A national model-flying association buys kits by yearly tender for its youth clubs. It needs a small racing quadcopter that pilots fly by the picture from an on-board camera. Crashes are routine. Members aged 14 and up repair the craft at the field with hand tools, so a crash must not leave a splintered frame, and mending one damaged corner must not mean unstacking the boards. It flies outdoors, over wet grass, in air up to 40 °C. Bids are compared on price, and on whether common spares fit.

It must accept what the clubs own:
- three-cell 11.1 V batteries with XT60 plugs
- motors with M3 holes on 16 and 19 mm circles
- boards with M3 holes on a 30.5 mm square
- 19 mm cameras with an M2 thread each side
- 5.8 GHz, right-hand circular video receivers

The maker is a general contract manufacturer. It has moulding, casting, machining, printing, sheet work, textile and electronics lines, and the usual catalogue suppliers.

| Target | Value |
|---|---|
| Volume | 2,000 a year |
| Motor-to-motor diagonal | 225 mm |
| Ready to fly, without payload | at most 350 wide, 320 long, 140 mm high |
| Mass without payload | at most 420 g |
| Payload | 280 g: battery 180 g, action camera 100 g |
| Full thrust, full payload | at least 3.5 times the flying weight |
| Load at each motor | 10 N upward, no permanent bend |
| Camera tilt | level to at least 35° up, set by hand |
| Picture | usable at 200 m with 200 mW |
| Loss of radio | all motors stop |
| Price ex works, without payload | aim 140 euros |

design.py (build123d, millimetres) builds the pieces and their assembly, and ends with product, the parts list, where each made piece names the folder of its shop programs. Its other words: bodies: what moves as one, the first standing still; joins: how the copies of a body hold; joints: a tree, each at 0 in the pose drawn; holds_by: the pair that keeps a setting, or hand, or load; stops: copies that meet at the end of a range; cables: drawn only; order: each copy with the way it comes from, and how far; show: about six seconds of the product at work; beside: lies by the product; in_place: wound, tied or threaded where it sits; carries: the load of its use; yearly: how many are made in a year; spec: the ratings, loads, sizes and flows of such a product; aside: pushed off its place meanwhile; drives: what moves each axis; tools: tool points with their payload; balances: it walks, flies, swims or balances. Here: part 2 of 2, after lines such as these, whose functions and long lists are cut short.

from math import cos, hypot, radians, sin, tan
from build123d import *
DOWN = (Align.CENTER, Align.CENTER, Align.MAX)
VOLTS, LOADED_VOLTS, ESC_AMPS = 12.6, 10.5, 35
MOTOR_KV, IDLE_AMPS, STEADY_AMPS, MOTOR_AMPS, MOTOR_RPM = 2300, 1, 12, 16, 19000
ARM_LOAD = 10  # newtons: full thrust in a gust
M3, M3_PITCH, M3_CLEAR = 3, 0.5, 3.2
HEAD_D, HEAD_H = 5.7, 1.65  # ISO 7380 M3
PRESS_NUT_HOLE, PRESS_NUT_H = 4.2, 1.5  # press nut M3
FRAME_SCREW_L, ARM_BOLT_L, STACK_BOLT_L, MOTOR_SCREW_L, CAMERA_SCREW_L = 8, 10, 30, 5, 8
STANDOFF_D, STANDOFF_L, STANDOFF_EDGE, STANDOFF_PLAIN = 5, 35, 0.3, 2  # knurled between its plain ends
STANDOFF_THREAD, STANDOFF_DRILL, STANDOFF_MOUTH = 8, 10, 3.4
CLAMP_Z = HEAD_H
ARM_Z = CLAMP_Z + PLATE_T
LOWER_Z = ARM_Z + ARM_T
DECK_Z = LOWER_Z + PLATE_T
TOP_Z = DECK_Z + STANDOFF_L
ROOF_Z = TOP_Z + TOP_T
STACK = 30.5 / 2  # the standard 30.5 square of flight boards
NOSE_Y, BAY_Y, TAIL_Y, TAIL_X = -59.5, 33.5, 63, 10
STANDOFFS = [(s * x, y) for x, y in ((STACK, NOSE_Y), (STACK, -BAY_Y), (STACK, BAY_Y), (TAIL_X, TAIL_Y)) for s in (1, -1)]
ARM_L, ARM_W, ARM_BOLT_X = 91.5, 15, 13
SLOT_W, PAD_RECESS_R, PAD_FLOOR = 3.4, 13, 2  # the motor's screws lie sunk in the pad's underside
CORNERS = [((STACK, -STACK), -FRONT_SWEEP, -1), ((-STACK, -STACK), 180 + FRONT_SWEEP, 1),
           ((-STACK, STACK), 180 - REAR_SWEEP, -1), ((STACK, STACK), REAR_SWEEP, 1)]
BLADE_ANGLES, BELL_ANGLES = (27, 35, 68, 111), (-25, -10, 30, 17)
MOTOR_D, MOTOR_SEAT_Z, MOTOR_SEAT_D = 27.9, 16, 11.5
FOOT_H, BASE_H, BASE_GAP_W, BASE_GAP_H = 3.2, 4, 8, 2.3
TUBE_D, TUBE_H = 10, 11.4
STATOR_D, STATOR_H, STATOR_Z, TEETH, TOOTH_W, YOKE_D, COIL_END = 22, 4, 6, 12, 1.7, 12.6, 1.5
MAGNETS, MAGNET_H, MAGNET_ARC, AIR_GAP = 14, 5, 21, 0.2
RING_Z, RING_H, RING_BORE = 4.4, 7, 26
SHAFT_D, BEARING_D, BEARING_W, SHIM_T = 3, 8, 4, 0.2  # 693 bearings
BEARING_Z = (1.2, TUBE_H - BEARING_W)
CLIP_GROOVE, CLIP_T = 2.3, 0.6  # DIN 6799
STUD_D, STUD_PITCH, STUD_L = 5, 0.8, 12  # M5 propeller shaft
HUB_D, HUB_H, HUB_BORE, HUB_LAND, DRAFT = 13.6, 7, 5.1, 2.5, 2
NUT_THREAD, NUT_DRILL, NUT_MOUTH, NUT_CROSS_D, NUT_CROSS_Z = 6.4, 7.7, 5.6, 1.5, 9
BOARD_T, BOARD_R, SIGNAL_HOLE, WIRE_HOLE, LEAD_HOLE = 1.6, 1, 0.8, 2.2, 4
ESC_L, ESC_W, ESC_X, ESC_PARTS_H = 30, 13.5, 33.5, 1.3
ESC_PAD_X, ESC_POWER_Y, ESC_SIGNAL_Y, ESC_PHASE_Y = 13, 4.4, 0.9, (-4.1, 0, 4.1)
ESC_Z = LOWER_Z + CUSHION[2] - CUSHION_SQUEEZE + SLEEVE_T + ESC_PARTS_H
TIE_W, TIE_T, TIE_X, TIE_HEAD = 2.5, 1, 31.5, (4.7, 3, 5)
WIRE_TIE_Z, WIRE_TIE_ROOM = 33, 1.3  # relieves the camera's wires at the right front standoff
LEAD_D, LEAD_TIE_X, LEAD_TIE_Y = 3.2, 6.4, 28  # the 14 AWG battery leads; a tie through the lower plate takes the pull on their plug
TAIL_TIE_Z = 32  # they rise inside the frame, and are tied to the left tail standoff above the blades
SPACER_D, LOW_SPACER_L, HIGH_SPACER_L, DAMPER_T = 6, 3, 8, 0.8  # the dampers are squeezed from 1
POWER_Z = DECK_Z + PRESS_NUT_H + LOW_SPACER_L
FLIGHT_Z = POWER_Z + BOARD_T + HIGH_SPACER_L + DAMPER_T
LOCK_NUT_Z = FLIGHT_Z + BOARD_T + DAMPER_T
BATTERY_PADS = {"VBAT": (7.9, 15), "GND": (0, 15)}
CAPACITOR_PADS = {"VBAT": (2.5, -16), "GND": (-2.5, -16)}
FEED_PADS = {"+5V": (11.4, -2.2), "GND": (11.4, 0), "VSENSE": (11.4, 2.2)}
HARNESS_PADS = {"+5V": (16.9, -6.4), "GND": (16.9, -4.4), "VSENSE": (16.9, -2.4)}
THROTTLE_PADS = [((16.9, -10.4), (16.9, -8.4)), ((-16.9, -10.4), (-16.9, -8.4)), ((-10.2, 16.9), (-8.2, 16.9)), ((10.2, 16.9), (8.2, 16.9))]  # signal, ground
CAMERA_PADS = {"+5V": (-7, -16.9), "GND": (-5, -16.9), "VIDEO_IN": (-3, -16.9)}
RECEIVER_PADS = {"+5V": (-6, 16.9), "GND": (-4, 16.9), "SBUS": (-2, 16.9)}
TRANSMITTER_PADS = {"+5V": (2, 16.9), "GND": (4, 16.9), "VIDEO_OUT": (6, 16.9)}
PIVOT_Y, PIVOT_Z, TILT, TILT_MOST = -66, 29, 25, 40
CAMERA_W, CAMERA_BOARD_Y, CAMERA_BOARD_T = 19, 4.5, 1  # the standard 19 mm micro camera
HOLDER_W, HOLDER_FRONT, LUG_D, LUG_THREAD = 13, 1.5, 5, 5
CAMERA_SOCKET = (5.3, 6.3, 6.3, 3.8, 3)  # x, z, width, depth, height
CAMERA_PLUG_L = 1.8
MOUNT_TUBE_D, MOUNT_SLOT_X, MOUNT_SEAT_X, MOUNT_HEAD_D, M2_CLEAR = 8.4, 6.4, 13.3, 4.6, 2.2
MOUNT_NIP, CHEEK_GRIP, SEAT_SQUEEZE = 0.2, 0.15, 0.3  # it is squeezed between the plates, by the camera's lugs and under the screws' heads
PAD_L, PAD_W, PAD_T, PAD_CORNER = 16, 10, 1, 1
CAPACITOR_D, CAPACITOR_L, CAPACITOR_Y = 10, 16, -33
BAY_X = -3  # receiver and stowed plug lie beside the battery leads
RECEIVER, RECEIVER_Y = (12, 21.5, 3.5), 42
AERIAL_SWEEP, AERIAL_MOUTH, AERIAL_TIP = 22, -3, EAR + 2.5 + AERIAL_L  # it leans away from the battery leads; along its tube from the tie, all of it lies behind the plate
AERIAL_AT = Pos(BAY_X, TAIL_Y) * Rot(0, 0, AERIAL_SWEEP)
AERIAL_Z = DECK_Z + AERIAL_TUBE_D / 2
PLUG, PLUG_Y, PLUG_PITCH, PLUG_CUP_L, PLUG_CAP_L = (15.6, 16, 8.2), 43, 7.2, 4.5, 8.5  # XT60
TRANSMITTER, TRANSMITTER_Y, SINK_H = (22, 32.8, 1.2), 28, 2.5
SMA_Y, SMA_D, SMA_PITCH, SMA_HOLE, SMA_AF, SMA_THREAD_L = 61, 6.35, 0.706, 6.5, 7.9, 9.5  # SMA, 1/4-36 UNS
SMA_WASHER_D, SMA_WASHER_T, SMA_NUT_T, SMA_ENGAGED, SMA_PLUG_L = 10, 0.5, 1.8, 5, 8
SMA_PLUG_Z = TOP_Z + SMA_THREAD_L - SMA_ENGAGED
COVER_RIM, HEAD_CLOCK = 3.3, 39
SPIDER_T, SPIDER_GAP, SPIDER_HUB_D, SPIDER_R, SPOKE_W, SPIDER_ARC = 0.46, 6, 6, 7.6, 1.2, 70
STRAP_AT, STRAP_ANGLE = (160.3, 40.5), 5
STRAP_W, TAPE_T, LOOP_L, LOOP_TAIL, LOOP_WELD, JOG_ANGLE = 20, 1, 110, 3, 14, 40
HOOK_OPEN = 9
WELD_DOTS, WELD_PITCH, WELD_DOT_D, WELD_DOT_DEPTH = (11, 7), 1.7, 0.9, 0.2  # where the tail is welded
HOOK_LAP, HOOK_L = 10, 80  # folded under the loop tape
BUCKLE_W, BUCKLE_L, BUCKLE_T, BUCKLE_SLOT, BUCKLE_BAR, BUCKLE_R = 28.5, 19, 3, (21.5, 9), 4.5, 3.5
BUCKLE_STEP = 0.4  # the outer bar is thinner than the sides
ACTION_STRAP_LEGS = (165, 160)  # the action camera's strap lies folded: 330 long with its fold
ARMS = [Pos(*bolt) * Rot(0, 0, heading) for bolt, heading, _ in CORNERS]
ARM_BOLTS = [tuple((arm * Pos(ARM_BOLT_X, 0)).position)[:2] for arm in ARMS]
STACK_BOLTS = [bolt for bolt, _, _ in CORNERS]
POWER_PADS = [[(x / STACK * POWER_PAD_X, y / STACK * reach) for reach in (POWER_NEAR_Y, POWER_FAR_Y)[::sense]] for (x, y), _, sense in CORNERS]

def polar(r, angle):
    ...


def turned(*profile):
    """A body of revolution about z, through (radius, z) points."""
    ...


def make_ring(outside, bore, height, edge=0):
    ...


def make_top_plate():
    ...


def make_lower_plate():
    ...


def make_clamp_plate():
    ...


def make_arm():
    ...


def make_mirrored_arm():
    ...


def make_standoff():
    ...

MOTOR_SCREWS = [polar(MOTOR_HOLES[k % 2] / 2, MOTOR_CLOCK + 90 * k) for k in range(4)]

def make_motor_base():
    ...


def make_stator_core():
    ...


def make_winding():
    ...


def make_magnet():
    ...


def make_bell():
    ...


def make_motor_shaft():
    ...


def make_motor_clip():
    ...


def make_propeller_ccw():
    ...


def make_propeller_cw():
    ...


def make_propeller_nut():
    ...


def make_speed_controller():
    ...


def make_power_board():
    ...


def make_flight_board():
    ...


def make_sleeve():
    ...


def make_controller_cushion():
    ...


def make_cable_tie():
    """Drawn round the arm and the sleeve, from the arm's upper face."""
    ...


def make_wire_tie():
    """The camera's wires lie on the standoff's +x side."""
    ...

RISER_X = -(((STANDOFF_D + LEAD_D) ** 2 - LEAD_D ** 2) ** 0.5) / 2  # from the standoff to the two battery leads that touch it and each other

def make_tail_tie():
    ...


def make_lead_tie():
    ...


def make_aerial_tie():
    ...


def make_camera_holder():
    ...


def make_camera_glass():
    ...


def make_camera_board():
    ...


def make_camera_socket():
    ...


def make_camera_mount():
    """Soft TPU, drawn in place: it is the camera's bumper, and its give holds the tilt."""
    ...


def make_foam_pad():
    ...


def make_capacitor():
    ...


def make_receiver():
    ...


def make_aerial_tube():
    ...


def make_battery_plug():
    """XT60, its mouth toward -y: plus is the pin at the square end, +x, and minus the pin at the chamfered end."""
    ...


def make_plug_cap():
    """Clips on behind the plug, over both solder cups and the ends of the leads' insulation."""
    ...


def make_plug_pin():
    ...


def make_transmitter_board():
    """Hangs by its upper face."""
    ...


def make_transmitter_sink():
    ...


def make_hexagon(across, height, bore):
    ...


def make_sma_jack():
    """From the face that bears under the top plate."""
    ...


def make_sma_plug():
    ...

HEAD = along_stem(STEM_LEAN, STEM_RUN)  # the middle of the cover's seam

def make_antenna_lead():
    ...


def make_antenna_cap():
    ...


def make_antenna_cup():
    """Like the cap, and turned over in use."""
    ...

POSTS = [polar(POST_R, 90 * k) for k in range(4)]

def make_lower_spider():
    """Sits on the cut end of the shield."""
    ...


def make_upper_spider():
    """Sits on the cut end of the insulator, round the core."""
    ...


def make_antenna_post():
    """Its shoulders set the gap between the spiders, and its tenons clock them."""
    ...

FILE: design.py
# ---- Battery strap

LOOP_R = BUCKLE_T / 2  # inside the fold round the buckle
STRAP_H = BUCKLE_T + 2 * TAPE_T
JOG_RUN = (STRAP_H - 2 * TAPE_T - 0.05 - 3 * TAPE_T * (1 - cos(radians(JOG_ANGLE)))) / sin(radians(JOG_ANGLE))  # the slope that brings the tail up to its weld


def make_tape(legs, start):
    """A tape that starts at (y, z) toward +y: each leg is a length, or an (angle, inner radius) that turns it up."""
    with BuildPart() as tape:
        with BuildSketch(Plane.YZ):
            with BuildLine():
                ends = []
                for side in (1, -1):
                    at, heading = Vector(start[0], start[1] + side * TAPE_T / 2), Vector(1, 0)
                    ends.append(at)
                    for leg in legs:
                        if isinstance(leg, tuple):
                            step = JernArc(at, heading, leg[1] + TAPE_T * (side * leg[0] < 0), leg[0])
                        else:
                            step = Line(at, at + heading * leg)
                        at, heading = step @ 1, step % 1
                    ends.append(at)
                Line(ends[0], ends[2])
                Line(ends[1], ends[3])
            make_face()
        extrude(amount=STRAP_W / 2, both=True)
    return tape.part


LOOP_LEGS = [LOOP_L, (-180, LOOP_R), BUCKLE_BAR - LOOP_R + LOOP_TAIL, (-JOG_ANGLE, TAPE_T), JOG_RUN, (JOG_ANGLE, TAPE_T), LOOP_WELD]
HOOK_LEGS = [HOOK_LAP + HOOK_OPEN, (-180, (STRAP_H - 3 * TAPE_T) / 2), HOOK_L]
LOOP_START, HOOK_START = (-LOOP_L, STRAP_H - TAPE_T / 2), (-HOOK_LAP, STRAP_H - 1.5 * TAPE_T)


def make_loop_tape():
    weld_y = -(LOOP_LEGS[2] + 3 * TAPE_T * sin(radians(JOG_ANGLE)) + JOG_RUN * cos(radians(JOG_ANGLE)) + LOOP_WELD / 2)
    with BuildPart() as tape:
        add(make_tape(LOOP_LEGS, LOOP_START))
        with Locations((0, weld_y, STRAP_H)), GridLocations(WELD_PITCH, WELD_PITCH, *WELD_DOTS):
            Cylinder(WELD_DOT_D / 2, WELD_DOT_DEPTH, align=DOWN, mode=Mode.SUBTRACT)
    return tape.part


def make_hook_tape():
    return make_tape(HOOK_LEGS, HOOK_START)


BUCKLE_Y = BUCKLE_L / 2 - BUCKLE_BAR + LOOP_R - 0.3  # the buckle's middle


def make_buckle():
    with BuildPart() as buckle:
        with BuildSketch():
            RectangleRounded(BUCKLE_W, BUCKLE_L, BUCKLE_R)
            with Locations((0, BUCKLE_BAR + (BUCKLE_SLOT[1] - BUCKLE_L) / 2)):
                RectangleRounded(*BUCKLE_SLOT, 0.5, mode=Mode.SUBTRACT)
        extrude(amount=BUCKLE_T / 2, both=True)
        fillet(buckle.edges().filter_by(Plane.XY), 1.1)
        with Locations(*[(0, BUCKLE_L / 4, side * BUCKLE_T / 2) for side in (1, -1)]):
            Box(BUCKLE_SLOT[0] - 1.5, BUCKLE_L / 2, 2 * BUCKLE_STEP, mode=Mode.SUBTRACT)
    return buckle.part


def make_action_camera_strap():
    """Bought whole, with its buckle; it goes over the battery's strap."""
    upper, lower = ACTION_STRAP_LEGS
    z = STRAP_H - 1.5 * TAPE_T
    with BuildPart() as strap:
        add(make_tape([upper, (-180, (STRAP_H - 3 * TAPE_T) / 2), lower], (0, z)))
        with Locations((0, (BUCKLE_BAR - BUCKLE_L) / 2, z)):
            add(make_buckle(), rotation=(0, 0, 180))
    return strap.part


# ---- Standard parts

def make_button_screw(length):
    with BuildPart() as screw:
        with BuildSketch(Plane.XZ):
            with BuildLine():
                Polyline((1.2, HEAD_H), (0, HEAD_H), (0, -length), (M3 / 2 - 0.35, -length), (M3 / 2, 0.35 - length), (M3 / 2, 0), (HEAD_D / 2, 0), (HEAD_D / 2, 0.25))
                RadiusArc((HEAD_D / 2, 0.25), (1.2, HEAD_H), -3)
            make_face()
        revolve(axis=Axis.Z)
        with BuildSketch(Plane.XY.offset(HEAD_H)):
            RegularPolygon(1, 6, major_radius=False)
        extrude(amount=-1.1, mode=Mode.SUBTRACT)
    return screw.part


def make_camera_screw():
    with BuildPart() as screw:
        add(turned((0, -CAMERA_SCREW_L), (0.75, -CAMERA_SCREW_L), (1, 0.25 - CAMERA_SCREW_L), (1, 0), (1.9, 0), (1.9, 1.8), (1.75, 2), (0, 2)))
        with BuildSketch(Plane.XY.offset(2)):
            RegularPolygon(0.75, 6, major_radius=False)
        extrude(amount=-1.1, mode=Mode.SUBTRACT)
    return screw.part


def make_press_nut():
    with BuildPart() as nut:
        add(turned((M3 / 2, -0.9), (PRESS_NUT_HOLE / 2, -0.9), (PRESS_NUT_HOLE / 2, 0), (3.15, 0), (3.15, PRESS_NUT_H), (M3 / 2, PRESS_NUT_H)))
    return nut.part


def make_lock_nut():
    with BuildPart() as nut:
        add(make_hexagon(5.5, 2.4, M3))
        add(turned((M3 / 2, 2.4), (2.6, 2.4), (2.6, 3.4), (2.2, 4), (M3 / 2, 4)))
    return nut.part


# ---- Places

MOTORS = [arm * Pos(ARM_L, 0, LOWER_Z) for arm in ARMS]
BELLS = [Pos(motor.position) * Rot(0, 0, angle) for motor, angle in zip(MOTORS, BELL_ANGLES)]
PROPELLERS = [Pos(motor.position) * Pos(0, 0, MOTOR_SEAT_Z) * Rot(0, 0, angle) for motor, angle in zip(MOTORS, BLADE_ANGLES)]
CONTROLLERS = [arm * Pos(ESC_X, 0, ESC_Z) for arm in ARMS]
CAMERA = Pos(0, PIVOT_Y, PIVOT_Z) * Rot(-TILT, 0, 0)
CAMERA_SEATS = [CAMERA * Rot(0, side * 90, 0) * Pos(0, 0, MOUNT_SEAT_X - SEAT_SQUEEZE) for side in (1, -1)]
WIRE_TIE_AT, TAIL_TIE_AT = Pos(-STACK, -BAY_Y, WIRE_TIE_Z), Pos(TAIL_X, TAIL_Y, TAIL_TIE_Z)
ANTENNA = Pos(0, SMA_Y, SMA_PLUG_Z)
COVER = ANTENNA * HEAD * Rot(0, 0, HEAD_CLOCK)
STRAP = Pos(*STRAP_AT) * Rot(0, 0, STRAP_ANGLE)
RECEIVER_AT = Pos(BAY_X, RECEIVER_Y, DECK_Z + PAD_T)
PLUG_AT = Pos(BAY_X, PLUG_Y, DECK_Z + PAD_T + RECEIVER[2] + PLUG[0] / 2) * Rot(0, -90, 0)  # on edge and plus uppermost, as it passes between the tail standoffs
CAPACITOR_AT = Pos(0, CAPACITOR_Y + CAPACITOR_L / 2, DECK_Z + PAD_T + CAPACITOR_D / 2 - 0.3) * Rot(90, 0, 0)  # bedded in its pad
TRANSMITTER_AT = Pos(0, TRANSMITTER_Y, TOP_Z - PAD_T)
OVER = Rot(180, 0, 0)

if __name__ == "__main__":
    arm, mirrored_arm, standoff, press_nut, lock_nut = make_arm(), make_mirrored_arm(), make_standoff(), make_press_nut(), make_lock_nut()
    frame_screw, arm_bolt, stack_bolt, motor_screw = map(make_button_screw, (FRAME_SCREW_L, ARM_BOLT_L, STACK_BOLT_L, MOTOR_SCREW_L))
    motor_base, core, winding, bell, magnet = make_motor_base(), make_stator_core(), make_winding(), make_bell(), make_magnet()
    flux_ring, shaft, shim, clip = make_ring(MOTOR_D, RING_BORE, RING_H), make_motor_shaft(), make_ring(4.4, SHAFT_D, SHIM_T), make_motor_clip()
    outer_ring, inner_ring = make_ring(BEARING_D, 4.7, BEARING_W, 0.15), make_ring(4.6, SHAFT_D, BEARING_W)
    propeller_cw, propeller_ccw, nut = make_propeller_cw(), make_propeller_ccw(), make_propeller_nut()
    controller, sleeve, cushion, tie = make_speed_controller(), make_sleeve(), make_controller_cushion(), make_cable_tie()
    low_spacer, high_spacer, damper = (make_ring(SPACER_D, M3_CLEAR, length, 0.2) for length in (LOW_SPACER_L, HIGH_SPACER_L, DAMPER_T))
    camera_screw, pad, plug_pin, post = make_camera_screw(), make_foam_pad(), make_plug_pin(), make_antenna_post()
    assembly = Compound(children=[
        Pos(0, 0, LOWER_Z) * make_lower_plate(),  # Lower plate-1
        Pos(0, 0, CLAMP_Z) * make_clamp_plate(),  # Clamp plate-1
        Pos(0, 0, TOP_Z) * make_top_plate(),  # Top plate-1
        *[place * Pos(0, 0, ARM_Z) * arm for place in ARMS[0::2]],  # Arm
        *[place * Pos(0, 0, ARM_Z) * mirrored_arm for place in ARMS[1::2]],  # Mirrored arm
        *[Pos(*at, DECK_Z) * press_nut for at in STACK_BOLTS + ARM_BOLTS],  # Press nut
        *[Pos(*at, CLAMP_Z) * OVER * arm_bolt for at in ARM_BOLTS],  # Arm bolt
        *[Pos(*at, CLAMP_Z) * OVER * stack_bolt for at in STACK_BOLTS],  # Stack bolt
        *[Pos(*at, DECK_Z) * standoff for at in STANDOFFS],  # Standoff
        *[Pos(*at, LOWER_Z) * OVER * frame_screw for at in STANDOFFS],  # Frame screw
        *[Pos(*at, ROOF_Z) * frame_screw for at in STANDOFFS],  # Frame screw
        *[motor * motor_base for motor in MOTORS],  # Motor base
        *[motor * Pos(0, 0, STATOR_Z) * core for motor in MOTORS],  # Motor stator core
        *[motor * Pos(0, 0, STATOR_Z) * winding for motor in MOTORS],  # Motor winding
        *[motor * Pos(0, 0, z) * outer_ring for motor in MOTORS for z in BEARING_Z],  # Motor bearing outer ring
        *[motor * Pos(0, 0, z) * inner_ring for motor in MOTORS for z in BEARING_Z],  # Motor bearing inner ring
        *[place * bell for place in BELLS],  # Motor bell
        *[place * Pos(0, 0, RING_Z) * flux_ring for place in BELLS],  # Motor flux ring
        *[place * Rot(0, 0, k * 360 / MAGNETS) * Pos(0, 0, STATOR_Z + (STATOR_H - MAGNET_H) / 2) * magnet for place in BELLS for k in range(MAGNETS)],  # Motor magnet
        *[place * shaft for place in BELLS],  # Motor shaft
        *[place * Pos(0, 0, z) * shim for place in BELLS for z in (BEARING_Z[0] - SHIM_T, TUBE_H)],  # Motor shim
        *[place * Pos(0, 0, BEARING_Z[0] - SHIM_T - CLIP_T) * clip for place in BELLS],  # Motor clip
        *[motor * Pos(*at, -PAD_FLOOR) * OVER * motor_screw for motor in MOTORS for at in MOTOR_SCREWS],  # Motor screw
        *[place * propeller_cw for place in PROPELLERS[0::2]],  # Clockwise propeller
        *[place * propeller_ccw for place in PROPELLERS[1::2]],  # Anticlockwise propeller
        *[place * Pos(0, 0, HUB_H) * nut for place in PROPELLERS[0::2]],  # Left-hand propeller nut
        *[place * Pos(0, 0, HUB_H) * nut for place in PROPELLERS[1::2]],  # Right-hand propeller nut
        *[place * controller for place in CONTROLLERS],  # Speed controller
        *[place * sleeve for place in CONTROLLERS],  # Shrink sleeve
        *[place * Pos(ESC_X, 0, LOWER_Z) * cushion for place in ARMS],  # Controller cushion
        *[place * Pos(TIE_X, 0, LOWER_Z) * Rot(0, 0, turn) * tie for place, turn in zip(ARMS, (0, 0, 0, 180))],  # Cable tie
        *[Pos(*at, POWER_Z - LOW_SPACER_L) * low_spacer for at in STACK_BOLTS],  # Low spacer
        Pos(0, 0, POWER_Z) * make_power_board(),  # Power board-1
        *[Pos(*at, POWER_Z + BOARD_T) * high_spacer for at in STACK_BOLTS],  # High spacer
        *[Pos(*at, z) * damper for z in (FLIGHT_Z - DAMPER_T, FLIGHT_Z + BOARD_T) for at in STACK_BOLTS],  # Damper
        Pos(0, 0, FLIGHT_Z) * make_flight_board(),  # Flight board-1
        *[Pos(*at, LOCK_NUT_Z) * lock_nut for at in STACK_BOLTS],  # Lock nut
        Location() * make_camera_mount(),  # Camera mount-1
        CAMERA * make_camera_holder(),  # Camera holder-1
        CAMERA * make_camera_glass(),  # Camera glass-1
        CAMERA * make_camera_board(),  # Camera board-1
        CAMERA * make_camera_socket(),  # Camera socket-1
        *[seat * camera_screw for seat in CAMERA_SEATS],  # Camera screw
        WIRE_TIE_AT * make_wire_tie(),  # Wire tie-1
        Pos(LEAD_TIE_X, LEAD_TIE_Y, LOWER_Z) * make_lead_tie(),  # Lead tie-1
        TAIL_TIE_AT * make_tail_tie(),  # Tail tie-1
        AERIAL_AT * Pos(0, 0, LOWER_Z) * make_aerial_tie(),  # Aerial tie-1
        AERIAL_AT * Pos(0, AERIAL_MOUTH, AERIAL_Z) * Rot(-90, 0, 0) * make_aerial_tube(),  # Aerial tube-1
        *[Pos(*at, DECK_Z) * pad for at in ((0, CAPACITOR_Y), (BAY_X, RECEIVER_Y))],  # Foam pad
        *[TRANSMITTER_AT * Pos(0, y) * Rot(0, 0, 90) * pad for y in (-PAD_W, PAD_W)],  # Foam pad
        CAPACITOR_AT * make_capacitor(),  # Capacitor-1
        RECEIVER_AT * make_receiver(),  # Receiver-1
        PLUG_AT * make_battery_plug(),  # Battery plug-1
        PLUG_AT * make_plug_cap(),  # Battery plug cap-1
        *[PLUG_AT * Pos(side * PLUG_PITCH / 2, 0) * plug_pin for side in (1, -1)],  # Battery plug pin
        TRANSMITTER_AT * make_transmitter_board(),  # Video transmitter-1
        TRANSMITTER_AT * make_transmitter_sink(),  # Transmitter heat sink-1
        Pos(0, SMA_Y, TOP_Z) * make_sma_jack(),  # SMA jack-1
        Pos(0, SMA_Y, ROOF_Z) * make_ring(SMA_WASHER_D, SMA_HOLE, SMA_WASHER_T),  # SMA washer-1
        Pos(0, SMA_Y, ROOF_Z + SMA_WASHER_T) * make_hexagon(SMA_AF, SMA_NUT_T, SMA_D),  # SMA nut-1
        ANTENNA * make_sma_plug(),  # SMA plug-1
        ANTENNA * make_antenna_lead(),  # Antenna lead-1
        COVER * OVER * make_antenna_cup(),  # Antenna cup-1
        COVER * make_antenna_cap(),  # Antenna cap-1
        COVER * Pos(0, 0, -SPIDER_GAP / 2 - SPIDER_T) * make_lower_spider(),  # Lower spider-1
        COVER * Pos(0, 0, SPIDER_GAP / 2) * make_upper_spider(),  # Upper spider-1
        *[COVER * Pos(*at) * post for at in POSTS],  # Antenna post
        STRAP * make_loop_tape(),  # Loop tape-1
        STRAP * Pos(0, -LOOP_L) * Rot(0, 0, 180) * make_hook_tape(),  # Hook tape-1
        STRAP * Pos(0, BUCKLE_Y, STRAP_H / 2) * make_buckle(),  # Buckle-1
        STRAP * Pos(35, 25) * Rot(0, 0, 180) * make_action_camera_strap(),  # Action camera strap-1
    ])


# ---- The product

def copies(piece, first, last=None):
    return [f"{piece}-{n}" for n in range(first, (last or first) + 1)]


def point(place, *at):
    return [round(v, 3) for v in (place * Pos(*at)).position]


def way(place, *direction):
    return [round(v, 4) for v in (Location((0, 0, 0), place.orientation) * Pos(Vector(*direction).normalized())).position]


def via(at, direction, place=Location(), body="frame"):
    return [body, point(place, *at), way(place, *direction)]


def cable(d, colour, *through):
    return {"d": d, "finish": f"{SILICONE[colour]} plastic", "through": list(through)}


def thread(male, d, pitch, start, end):
    return {"male": male, "d": d, "pitch": pitch, "from": list(start), "to": list(end)}


def made(folder, material, finish, **more):
    return {"folder": folder, "material": material, "finish": finish, **more}


def bought(name, material, finish, grams, **more):
    return {"bought": name, "material": material, "finish": finish, "grams": grams, **more}


def put(names, source, travel):
    return {"put": names, "from": list(source), "travel": travel}


def stator(k):
    return [f"Motor base-{k}", f"Motor stator core-{k}", f"Motor winding-{k}", *copies("Motor bearing outer ring", 2 * k - 1, 2 * k)]


def motor_rotor(k):
    return [f"Motor bell-{k}", f"Motor flux ring-{k}", f"Motor shaft-{k}", f"Motor clip-{k}", *copies("Motor magnet", MAGNETS * (k - 1) + 1, MAGNETS * k),
            *copies("Motor bearing inner ring", 2 * k - 1, 2 * k), *copies("Motor shim", 2 * k - 1, 2 * k)]


FOUR = (1, 2, 3, 4)
ROTORS = ("front left rotor", "front right rotor", "rear right rotor", "rear left rotor")
PROPELLER_COPIES = ("Clockwise propeller-1", "Anticlockwise propeller-1", "Clockwise propeller-2", "Anticlockwise propeller-2")
ARM_COPIES = ("Arm-1", "Mirrored arm-1", "Arm-2", "Mirrored arm-2")
NUT_COPIES = ("Left-hand propeller nut-1", "Right-hand propeller nut-1", "Left-hand propeller nut-2", "Right-hand propeller nut-2")
CAMERA_PARTS = ["Camera holder-1", "Camera glass-1", "Camera board-1", "Camera socket-1"]
MOTOR = f"brushless outrunner motor MT2204, {MOTOR_KV} KV, {VOLTS} V, {STEADY_AMPS} A steady, {MOTOR_AMPS} A peak; M5 shaft, left-hand on the clockwise pair"
TORQUE_PER_AMP = 9.55 / MOTOR_KV
CAMERA_UNIT = "FPV micro camera 19 x 19, 5 V 0.5 W"
TRANSMITTER_UNIT = "video transmitter 5.8 GHz 200 mW, 5 V 1.5 W"
TIE = "cable tie 2.5 x 100, nylon, 80 N"
PLUG_UNIT = "XT60H battery plug with rear cap marked 3 CELLS ONLY, male, 60 A steady"
LEAD_UNIT = "RG402 coaxial lead with SMA plug and boot"
LOCKED = "with thread lock"
FRAME_STOCK = "aluminium 7075-T6", "black anodised"
ABOVE, BELOW, BEHIND = (0, 0, 1), (0, 0, -1), (0, 1, 0)
STEM_WAY = way(COVER, 0, 0, 1)
NUT_THREADS = [thread(False, STUD_D, STUD_PITCH, (0, 0, 0), (0, 0, NUT_THREAD))]
POWER_WIRE_D, PHASE_WIRE_D, SIGNAL_WIRE_D, PIGTAIL_D = 2, 1.7, 1, 1.8  # 18, 20 and 28 AWG silicone wire; RG178
POWER_TOP, FLIGHT_TOP = POWER_Z + BOARD_T, FLIGHT_Z + BOARD_T + SIGNAL_WIRE_D / 2
SILICONE = {"red": "#d8262c", "black": "#1a1a1a", "white": "#f0f0f0", "yellow": "#e6b82e", "brown": "#a8683c"}
WIRE_COLOURS = {"+5V": "red", "VBAT": "red", "GND": "black", "SBUS": "white", "VSENSE": "yellow", "VIDEO_IN": "yellow", "VIDEO_OUT": "yellow"}


def arm_cables(k):
    """A controller's supply, throttle pair and three phases."""
    place, board, out = ARMS[k], CONTROLLERS[k], -CORNERS[k][2]  # out: the side of the arm that faces away from the body
    inward, wires = way(place, -1, 0, 0), []
    for colour, side, pad in zip(("red", "black"), (1, -1), POWER_PADS[k]):
        middle = [via((6, 9.5 * out, 16.4), (-1, 0.3 * out, 0.2), place)] if side == out else \
                 [via((11.5, -0.4 * out, 14.2), (-1, 0.7 * out, 0.4), place), via((3, 4.8 * out, 16.7), (-1, 0.3 * out, 0.08), place)]
        wires.append(cable(POWER_WIRE_D, colour, via((-ESC_PAD_X, side * ESC_POWER_Y, BOARD_T + POWER_WIRE_D / 2), (-1, 0.15 * out, 0.1), board),
                           *middle, via((*pad, POWER_TOP + POWER_WIRE_D / 2), inward)))
    lean = out if k < 2 else -out  # the front pairs pass outside their stack bolt, the rear pairs behind it
    for colour, side, pad in zip(("white", "black"), (1, -1), THROTTLE_PADS[k]):
        far = abs(pad[k < 2]) < 9
        wires.append(cable(SIGNAL_WIRE_D, colour, via((-ESC_PAD_X, side * ESC_SIGNAL_Y, BOARD_T + SIGNAL_WIRE_D / 2), (-1, 0, 0.1), board),
                           via((11, 2.5 * lean + 0.6 * side, 20 + 1.3 * far), (-0.8, 0.5 * lean, 1), place),
                           via((3.5, (5 + 1.3 * far) * lean, FLIGHT_TOP + 0.3 + 1.5 * far), (-1, 0.1 * lean, 0.3), place), via((*pad, FLIGHT_TOP), inward)))
    flat = LOWER_Z + PHASE_WIRE_D / 2 + 0.1
    for y in ESC_PHASE_Y:
        wires.append(cable(PHASE_WIRE_D, "black", via((ESC_PAD_X, y, BOARD_T + PHASE_WIRE_D / 2), (1, 0, 0.15), board), via((60, 0.43 * y, flat), (1, 0, 0), place),
                           via((ARM_L - 13.5, 0.43 * y, flat), (1, 0, 0), place), via((ARM_L - 7.9, 0.43 * y, LOWER_Z + STATOR_Z - COIL_END), (0.5, 0, 1), place)))
    return wires


def battery_lead(net, side, *loop):
    """From under the power board through the tie, along the floor and up the tail standoff; then over the loop at the tail, back to the stowed plug."""
    floor_x, low, r = LEAD_TIE_X + side * LEAD_D / 2, DECK_Z + LEAD_D / 2, 3 * LEAD_D
    x, y = TAIL_X + RISER_X, TAIL_Y - side * LEAD_D / 2
    return cable(LEAD_D, WIRE_COLOURS[net], via((*BATTERY_PADS[net], POWER_Z - LEAD_D / 2), BEHIND), via((floor_x, LEAD_TIE_Y, low), BEHIND),
                 via((floor_x, y - r - 2 - 2 * side, low), BEHIND), via((x, y, low + r + 2 + 2 * side), ABOVE), via((x, y, TAIL_TIE_Z), ABOVE), *(via(*at) for at in loop),
                 *(via((side * PLUG_PITCH / 2, PLUG[1] / 2 + out, 0), (0, -1, 0), PLUG_AT) for out in (PLUG_CAP_L, PLUG_CUP_L)))


def signal_wires(pads, leaving, route):
    """A wire from each of three pads of the flight board; route gives its further points from its place in the row."""
    return [cable(SIGNAL_WIRE_D, WIRE_COLOURS[net], via((*pad, FLIGHT_TOP), leaving), *route(net, n - 1)) for n, (net, pad) in enumerate(pads.items())]


CABLES = [
    battery_lead("VBAT", 1, ((6.5, 68, 41.5), (0.3, 1, 0.3)), ((7.5, 80.5, 33.5), (-0.6, 0.4, -0.8)), ((2, 73.5, 19.5), (-0.45, -1, -0.15))),
    battery_lead("GND", -1, ((3.5, 71.5, 40), (-0.3, 1, 0.2)), ((5, 86, 26), (-0.15, 0.15, -1)), ((-3.5, 74, 15.5), (-0.15, -1, 0))),
    *[wire for k in range(4) for wire in arm_cables(k)],
    *[cable(POWER_WIRE_D, WIRE_COLOURS[net], via((x, 0, 0), (0, 0, -1), CAPACITOR_AT), via((x, y, POWER_TOP + POWER_WIRE_D / 2), (0, 1, -0.25))) for net, (x, y) in CAPACITOR_PADS.items()],
    *signal_wires(HARNESS_PADS, (1, 0, 0.4), lambda net, n: [via((22, 1.3 * n - 4.5, FLIGHT_TOP - 3.5), (0, 0.1, -1)), via((17, 1.3 * n - 1, 19), (-1, 0.4, -0.15)),
                                                             via((*FEED_PADS[net], POWER_TOP + SIGNAL_WIRE_D / 2), (-1, 0, -0.6))]),
    *signal_wires(CAMERA_PADS, (0, -1, 0.1), lambda net, n: [
        via((7.5 + 1.1 * n, 6.5 - 0.6 * n, -6.3), (-0.55, -1, 0), WIRE_TIE_AT), via((*polar(STANDOFF_D / 2 + 0.6, -21 * n), 0), (0, 0, 1), WIRE_TIE_AT),
        via((8.5 - 0.7 * n, -3.5 - n, 5.5), (1, -0.7, 0), WIRE_TIE_AT), via((2.5 - 1.1 * n, -43 - 0.6 * n, 31), (0.6, -1, -0.4)),
        via((CAMERA_SOCKET[0] - 1.25 * n, CAMERA_BOARD_Y + CAMERA_BOARD_T + CAMERA_SOCKET[3] + CAMERA_PLUG_L, CAMERA_SOCKET[1]), (0, -1, 0), CAMERA, "camera")]),
    *signal_wires(RECEIVER_PADS, (0, 1, 0.4), lambda net, n: [via((1.2 * n - 4, 24, 22.5), (0, 0.5, -1)), via((1.5 * n - 1, 1 - RECEIVER[1] / 2, RECEIVER[2]), (0, 0.8, -1), RECEIVER_AT)]),
    *signal_wires(TRANSMITTER_PADS, (0, -0.3, 1), lambda net, n: [via((1.2 * n + 4, 11, 32), (0, -1, 0)), via((1.2 * n + 4, -14, 32), (0, -1, 0)),
                                                                  via((1.2 * n + 2.5, -18.5, 36.3), ABOVE), via((1.2 * n + 1, -14, 40.7), BEHIND),
                                                                  via((1.5 * n, -TRANSMITTER[1] / 2, -TRANSMITTER[2] - 1.5), (0, 1, 0), TRANSMITTER_AT)]),
    cable(PIGTAIL_D, "brown", via((0, TRANSMITTER[1] / 2, -TRANSMITTER[2] - 1.25), (0, 1, 0), TRANSMITTER_AT), via((0, SMA_Y - 6, TOP_Z - 5.1), (0, 1, 0))),
]

product = {
    "name": "FPV racing quadcopter 225 mm",
    "yearly": 2000,
    "pieces": {
        "Top plate": made("top_plate", *FRAME_STOCK),
        "Lower plate": made("lower_plate", *FRAME_STOCK),
        "Clamp plate": made("clamp_plate", *FRAME_STOCK),
        "Arm": made("arm", *FRAME_STOCK),

        "Mirrored arm": made("mirrored_arm", *FRAME_STOCK),
        "Standoff": made("standoff", "aluminium 6061-T6", "red anodised",
                         threads=[thread(False, M3, M3_PITCH, (0, 0, z), (0, 0, abs(z - STANDOFF_THREAD))) for z in (0, STANDOFF_L)]),
        "Clockwise propeller": made("propeller_cw", "PC", "#ff4a48 plastic"),
        "Anticlockwise propeller": made("propeller_ccw", "PC", "#ff4a48 plastic"),
        "Left-hand propeller nut": made("nut_left", "aluminium 6061-T6", "black anodised", threads=NUT_THREADS),  # tapped left-hand; the listed thread has no hand
        "Right-hand propeller nut": made("nut_right", "aluminium 6061-T6", "polished aluminium", threads=NUT_THREADS),
        "Speed controller": made("speed_controller", "FR4", "black plastic"),
        "Power board": made("power_board", "FR4", "black plastic"),
        "Flight board": made("flight_board", "FR4", "black plastic"),
        "Camera mount": made("camera_mount", "TPU", "#ee3a28 plastic"),
        "Foam pad": made("foam_pad", "foam", "black foam"),
        "Controller cushion": made("controller_cushion", "foam", "black foam"),
        "Antenna cup": made("antenna_cup", "ABS", "#e8283a plastic"),
        "Antenna cap": made("antenna_cap", "ABS", "black plastic"),
        "Lower spider": made("lower_spider", "brass C260", "brass"),
        "Upper spider": made("upper_spider", "brass C260", "brass"),
        "Antenna post": made("antenna_post", "brass C360", "brass"),
        "Loop tape": made("loop_tape", "fabric", "#1fa45c fabric"),
        "Hook tape": made("hook_tape", "fabric", "black fabric"),
        "Buckle": made("buckle", "acetal (POM)", "black plastic"),
        "Motor base": bought(MOTOR, "aluminium 7075", "black anodised", 4, threads=[thread(False, M3, M3_PITCH, (*at, 0), (*at, FOOT_H)) for at in MOTOR_SCREWS]),
        "Motor stator core": bought(MOTOR, "electrical steel", "dark green paint", 4.6),
        "Motor winding": bought(MOTOR, "copper", "copper", 3.6),
        "Motor bearing outer ring": bought(MOTOR, "bearing steel", "steel", 0.55),
        "Motor bearing inner ring": bought(MOTOR, "bearing steel", "steel", 0.25),
        "Motor bell": bought(MOTOR, "aluminium 7075", "black anodised", 3.2,
                             threads=[thread(True, STUD_D, STUD_PITCH, (0, 0, MOTOR_SEAT_Z), (0, 0, MOTOR_SEAT_Z + STUD_L))]),
        "Motor flux ring": bought(MOTOR, "steel", "#303032 paint", 3.6),
        "Motor magnet": bought(MOTOR, "neodymium", "nickel", 0.25),
        "Motor shaft": bought(MOTOR, "hardened steel", "steel", 1),
        "Motor shim": bought(MOTOR, "brass", "brass", 0.014),
        "Motor clip": bought(MOTOR, "spring steel", "blackened steel", 0.08),
        "Camera holder": bought(CAMERA_UNIT, "ABS", "black plastic", 3,
                                threads=[thread(False, 2, 0.4, (side * CAMERA_W / 2, 0, 0), (side * (CAMERA_W / 2 - LUG_THREAD), 0, 0)) for side in (1, -1)]),
        "Camera glass": bought(CAMERA_UNIT, "glass", "#1c2028 plastic", 0.09),
        "Camera board": bought(CAMERA_UNIT, "FR4", "#1a1a16 plastic", 1.5),
        "Camera socket": bought(CAMERA_UNIT, "nylon", "#e8dfc8 plastic", 0.11),
        "Video transmitter": bought(TRANSMITTER_UNIT, "FR4", "black plastic", 5),
        "Transmitter heat sink": bought(TRANSMITTER_UNIT, "aluminium", "aluminium", 2.4),
        "Receiver": bought("radio receiver 2.4 GHz with coaxial aerial, SBUS, 5 V 0.2 W", "FR4", "#20304a plastic", 1.6),
        "Aerial tube": bought("aerial tube 3 x 1.2, nylon, cut to length", "pa6", "black plastic", 0.28),
        "Capacitor": bought("polymer capacitor 1000 uF 25 V, 14 milliohm, 5 A ripple, 10 x 16", "aluminium", "#3a2a1c plastic", 2),
        "Battery plug": bought(PLUG_UNIT, "nylon", "#f2a516 plastic", 1.3),
        "Battery plug cap": bought(PLUG_UNIT, "nylon", "dark grey plastic", 0.7),
        "Battery plug pin": bought(PLUG_UNIT, "brass", "gold", 1.1),
        "SMA jack": bought("SMA bulkhead jack, right-angle, for RG178", "brass", "gold", 3, threads=[thread(True, SMA_D, SMA_PITCH, (0, 0, 0), (0, 0, SMA_THREAD_L))]),
        "SMA washer": bought("SMA toothed lock washer 6.5 x 10", "phosphor bronze", "gold", 0.2),
        "SMA nut": bought("thin panel nut 1/4-36, hexagon 7.9, 1.8 thick, brass", "brass", "gold", 0.39, threads=[thread(False, SMA_D, SMA_PITCH, (0, 0, 0), (0, 0, SMA_NUT_T))]),
        "SMA plug": bought(LEAD_UNIT, "brass", "gold", 2, threads=[thread(False, SMA_D, SMA_PITCH, (0, 0, 0), (0, 0, SMA_ENGAGED))]),
        "Antenna lead": bought(LEAD_UNIT, "copper", "black plastic", 3),
        "Shrink sleeve": bought("heat-shrink sleeve 12 x 27, clear", "polyolefin", "clear", 0.25, flexible=True),
        "Cable tie": bought(TIE, "pa66", "natural white nylon", 0.2, flexible=True),
        "Wire tie": bought(TIE, "pa66", "natural white nylon", 0.13, flexible=True),
        "Lead tie": bought(TIE, "pa66", "black plastic", 0.13, flexible=True),
        "Tail tie": bought(TIE, "pa66", "black plastic", 0.15, flexible=True),
        "Aerial tie": bought(TIE, "pa66", "black plastic", 0.11, flexible=True),
        "Low spacer": bought("round spacer M3 x 3, bore 3.2, outside 6, nylon", "pa6", "natural white nylon", 0.069),
        "High spacer": bought("round spacer M3 x 8, bore 3.2, outside 6, nylon", "pa6", "natural white nylon", 0.185),
        "Damper": bought("silicone damping washer M3, 6 x 1", "silicone", "#e4e0da plastic", 0.03),
        "Action camera strap": bought("hook-and-loop cinch strap 20 x 330 with buckle", "fabric", "black fabric", 4.5),
        "Press nut": {"bought": "CLINCH M3"},  # the hardened kind, for hard sheet
        "Lock nut": {"bought": "ISO10511 M3", "finish": "zinc steel"},
        "Frame screw": {"bought": f"ISO7380 M3x{FRAME_SCREW_L} {LOCKED}", "finish": "blackened steel"},
        "Arm bolt": {"bought": f"ISO7380 M3x{ARM_BOLT_L} {LOCKED}"},
        "Stack bolt": {"bought": f"ISO7380 M3x{STACK_BOLT_L} {LOCKED}"},
        "Motor screw": {"bought": f"ISO7380 M3x{MOTOR_SCREW_L} {LOCKED}", "finish": "blackened steel"},
        "Camera screw": {"bought": f"ISO4762 M2x{CAMERA_SCREW_L} with nylon patch", "finish": "blackened steel"},  # it turns with the camera; the dry patch locks it, and spares the ABS holder
    },
    "bodies": {
        "frame": ["Lower plate-1"],
        **{name: [*motor_rotor(k), PROPELLER_COPIES[k - 1], NUT_COPIES[k - 1]] for k, name in zip(FOUR, ROTORS)},
        "camera": CAMERA_PARTS + copies("Camera screw", 1, 2),
    },
    "joins": [
        *[[nut, "Lower plate-1", "press"] for nut in copies("Press nut", 1, 8)],
        *[[f"Shrink sleeve-{k}", f"Speed controller-{k}", "press"] for k in FOUR],  # shrunk on by heat
        *[[f"{piece}-{k}", other, join] for k, arm in zip(FOUR, ARM_COPIES) for piece, join in (("Controller cushion", "glue"), ("Cable tie", "tie")) for other in (arm, f"Shrink sleeve-{k}")],
        *[[f"Foam pad-{k}", other, "glue"] for k, pair in zip(FOUR, (("Lower plate-1", "Capacitor-1"), ("Lower plate-1", "Receiver-1"),
          ("Top plate-1", "Video transmitter-1"), ("Top plate-1", "Video transmitter-1"))) for other in pair],
        ["Wire tie-1", "Standoff-4", "tie"],
        ["Lead tie-1", "Lower plate-1", "tie"],
        ["Tail tie-1", "Standoff-7", "tie"],
        *[["Aerial tie-1", other, "tie"] for other in ("Lower plate-1", "Aerial tube-1")],
        ["Battery plug-1", "Receiver-1", "rests"],  # stowed; for flight it is drawn out at the tail, and goes up to the battery's lead under the strap
        ["Antenna cup-1", "Antenna lead-1", "glue"],
        ["Antenna cap-1", "Antenna cup-1", "glue"],
        *[[spider, other, "solder"] for spider in ("Lower spider-1", "Upper spider-1") for other in ["Antenna lead-1", *copies("Antenna post", 1, 4)]],
        ["Hook tape-1", "Loop tape-1", "weld"],
        ["Loop tape-1", "Buckle-1", "sew"],
    ],
    "joints": [
        *[{"name": name, "type": "hinge", "on": "frame", "moves": name, "at": point(motor, 0, 0, STATOR_Z), "axis": [0, 0, sense]}
          for name, motor, (_, _, sense) in zip(ROTORS, MOTORS, CORNERS)],
        {"name": "camera tilt", "type": "hinge", "on": "frame", "moves": "camera", "at": [0, PIVOT_Y, PIVOT_Z], "axis": [-1, 0, 0],
         "range": [-TILT, TILT_MOST - TILT], "holds_by": ["Camera mount-1", "Camera holder-1"]},
    ],
    "stops": [{"joint": "camera tilt", "at": -TILT, "between": ["Camera board-1", "Camera mount-1"]},
              {"joint": "camera tilt", "at": TILT_MOST - TILT, "between": ["Camera board-1", "Camera mount-1"]}],
    "drives": [{"joint": name, "by": [f"Motor base-{k}", f"Motor bell-{k}"], "speed": 6 * MOTOR_RPM,
                **{rating: round(TORQUE_PER_AMP * (amps - IDLE_AMPS), 3) for rating, amps in (("rated", STEADY_AMPS), ("peak", MOTOR_AMPS))}} for k, name in zip(FOUR, ROTORS)],
    "tools": [{"on": "Top plate-1", "at": [0, 0, ROOF_Z], "payload_kg": 0.28}],  # the pilot's battery and an action camera
    "carries": [{"on": ["Top plate-1"], "newtons": 20}],  # the payload at full thrust
    "balances": True,
    "beside": ["Loop tape-1", "Hook tape-1", "Buckle-1", "Action camera strap-1"],
    # VBAT: the pilot's three-cell battery, 12.6 V, about 20 A in a race and 64 A at full throttle; XT60 plug and 14 AWG leads to the power board,
    #   with the capacitor (18 AWG) and a 17 V clamping diode across it. Like all such craft it has no fuse or main switch.
    #   A four-cell battery has the same plug: the boards bear its 16.8 V, though the motors would not at full throttle.
    #   The flight board is therefore set to refuse to arm above 13.5 V, and the plug's cap is marked for three cells only.
    #   Motors 1 to 4: 16 A each at most, from the 35 A speed controller on its arm; 18 AWG from the power board, three 20 AWG phases to the winding.
    #   Gate drive: on each controller, from VBAT through a resistor; an 18 V zener keeps surges under the gates' 20 V.
    #   Throttle: flight board outputs M1 to M4, each by a white and black pair. The rotor's angle is read from the idle phase: no encoder, no brake.
    # +5V: the power board's step-down converter, 2 A; by the harness to the flight board (0.2 A), and from there by three wires each to
    #   the camera (0.1 A, video to the overlay chip, tied at a standoff), the receiver (0.04 A, SBUS; its aerial lies in the tube at the tail)
    #   and the transmitter (0.3 A, video from the overlay chip; pigtail to the antenna), whose wires are long enough to plug in with the top plate off.
    # +3V3: the flight board's regulator, 0.2 A, for processor, gyroscope and overlay chip; on the bench the USB socket feeds it, and nothing else.
    # VSENSE: the battery's voltage, divided by 11, on the yellow harness wire; the overlay warns the pilot before the cells are flat.
    # Stop: the radio's arming switch, or loss of its link, stops all four throttles; pulling the plug isolates the craft.
    # Wet grass: the boards are lacquered before stacking, with pads and sockets masked, and their joints once soldered.
    "cables": CABLES,
    "order": [
        {"put": ["Lower plate-1"]},
        put(copies("Press nut", 1, 8), ABOVE, 10),
        put(list(ARM_COPIES), BELOW, 15),
        put(["Clamp plate-1"], BELOW, 15),
        put(copies("Arm bolt", 1, 4), BELOW, 15),
        put(copies("Stack bolt", 1, 4), BELOW, 35),
        put(copies("Standoff", 1, 8), ABOVE, 15),
        put(copies("Frame screw", 1, 8), BELOW, 20),
        *[put(stator(k) + motor_rotor(k), ABOVE, 20) for k in FOUR],
        put(copies("Motor screw", 1, 16), BELOW, 15),
        put(copies("Controller cushion", 1, 4), ABOVE, 15),
        *[step for k, place in zip(FOUR, ARMS) for step in (
            {"group": f"controller {k}", "steps": [{"put": [f"Speed controller-{k}"]}, put([f"Shrink sleeve-{k}"], way(place, 1, 0, 0), 35)]},
            put([f"@controller {k}"], ABOVE, 20),
            {"put": [f"Cable tie-{k}"], "in_place": "tied"})],
        put(copies("Low spacer", 1, 4), ABOVE, 30),
        put(["Power board-1"], ABOVE, 35),
        {"put": ["Lead tie-1"], "in_place": "tied"},
        {"put": ["Tail tie-1"], "in_place": "tied"},
        put(copies("High spacer", 1, 4), ABOVE, 30),
        put(copies("Damper", 1, 4), ABOVE, 20),
        put(["Flight board-1"], ABOVE, 25),
        put(copies("Damper", 5, 8), ABOVE, 20),
        put(copies("Lock nut", 1, 4), ABOVE, 20),
        put(copies("Foam pad", 1, 2), ABOVE, 40),
        put(["Capacitor-1", "Receiver-1"], ABOVE, 40),
        put(["Aerial tube-1"], way(AERIAL_AT, *BEHIND), 45),
        {"put": ["Aerial tie-1"], "in_place": "tied"},
        {"group": "nose", "steps": [{"put": ["Camera mount-1"]}, put(CAMERA_PARTS, way(CAMERA, 0, 1, 0.3), 30),
                                    *[put([f"Camera screw-{n}"], (side, 0, 0), 15) for n, side in ((1, 1), (2, -1))]]},
        put(["@nose"], ABOVE, 40),
        {"put": ["Wire tie-1"], "in_place": "tied"},
        {"group": "lid", "steps": [{"put": ["Top plate-1"]}, put(copies("Foam pad", 3, 4), BELOW, 10), put(["Video transmitter-1", "Transmitter heat sink-1"], BELOW, 10),
                                   put(["SMA jack-1"], BELOW, 15), put(["SMA washer-1"], ABOVE, 15), put(["SMA nut-1"], ABOVE, 15)]},
        put(["@lid"], ABOVE, 20),
        put(copies("Frame screw", 9, 16), ABOVE, 15),
        put(["Battery plug-1", "Battery plug cap-1", *copies("Battery plug pin", 1, 2)], BEHIND, 40),
        # The element is soldered by itself. The cup waits down the stem while it is soldered to the coax, and is then slid up and glued
        {"group": "element", "steps": [{"put": ["Lower spider-1"]}, put(copies("Antenna post", 1, 4), STEM_WAY, 10), put(["Upper spider-1"], STEM_WAY, 10)]},
        {"group": "antenna", "steps": [{"put": ["SMA plug-1", "Antenna lead-1"]}, put(["Antenna cup-1"], STEM_WAY, 25),
                                       {**put(["@element"], STEM_WAY, 15), "aside": {"Antenna cup-1": [-18 * v for v in STEM_WAY]}}, put(["Antenna cap-1"], STEM_WAY, 15)]},
        put(["@antenna"], ABOVE, 15),
        put(list(PROPELLER_COPIES), ABOVE, 20),
        put(list(NUT_COPIES), ABOVE, 15),
        put(["Buckle-1"], ABOVE, 10),
        {"put": ["Loop tape-1"], "in_place": "threaded"},
        put(["Hook tape-1"], way(STRAP, 1, 0, 0), 30),
        put(["Action camera strap-1"], ABOVE, 10),
    ],
    "show": [
        {"move": {"camera tilt": -TILT}, "seconds": 0.7},
        {"move": {"camera tilt": TILT_MOST - TILT}, "seconds": 1},
        {"move": {**{name: 360 for name in ROTORS}, "camera tilt": 0}, "seconds": 1.3},
        {"move": {name: 3240 for name in ROTORS}, "seconds": 3, "steady": True},
    ],
    "spec": {"grams": 380, "volts": VOLTS,  # the mass is an estimate, without the battery
             "loads": [{"on": arm, "newtons": ARM_LOAD, "way": list(ABOVE), "at": point(motor, 0, 0, 0)} for arm, motor in zip(ARM_COPIES, MOTORS)]},
}
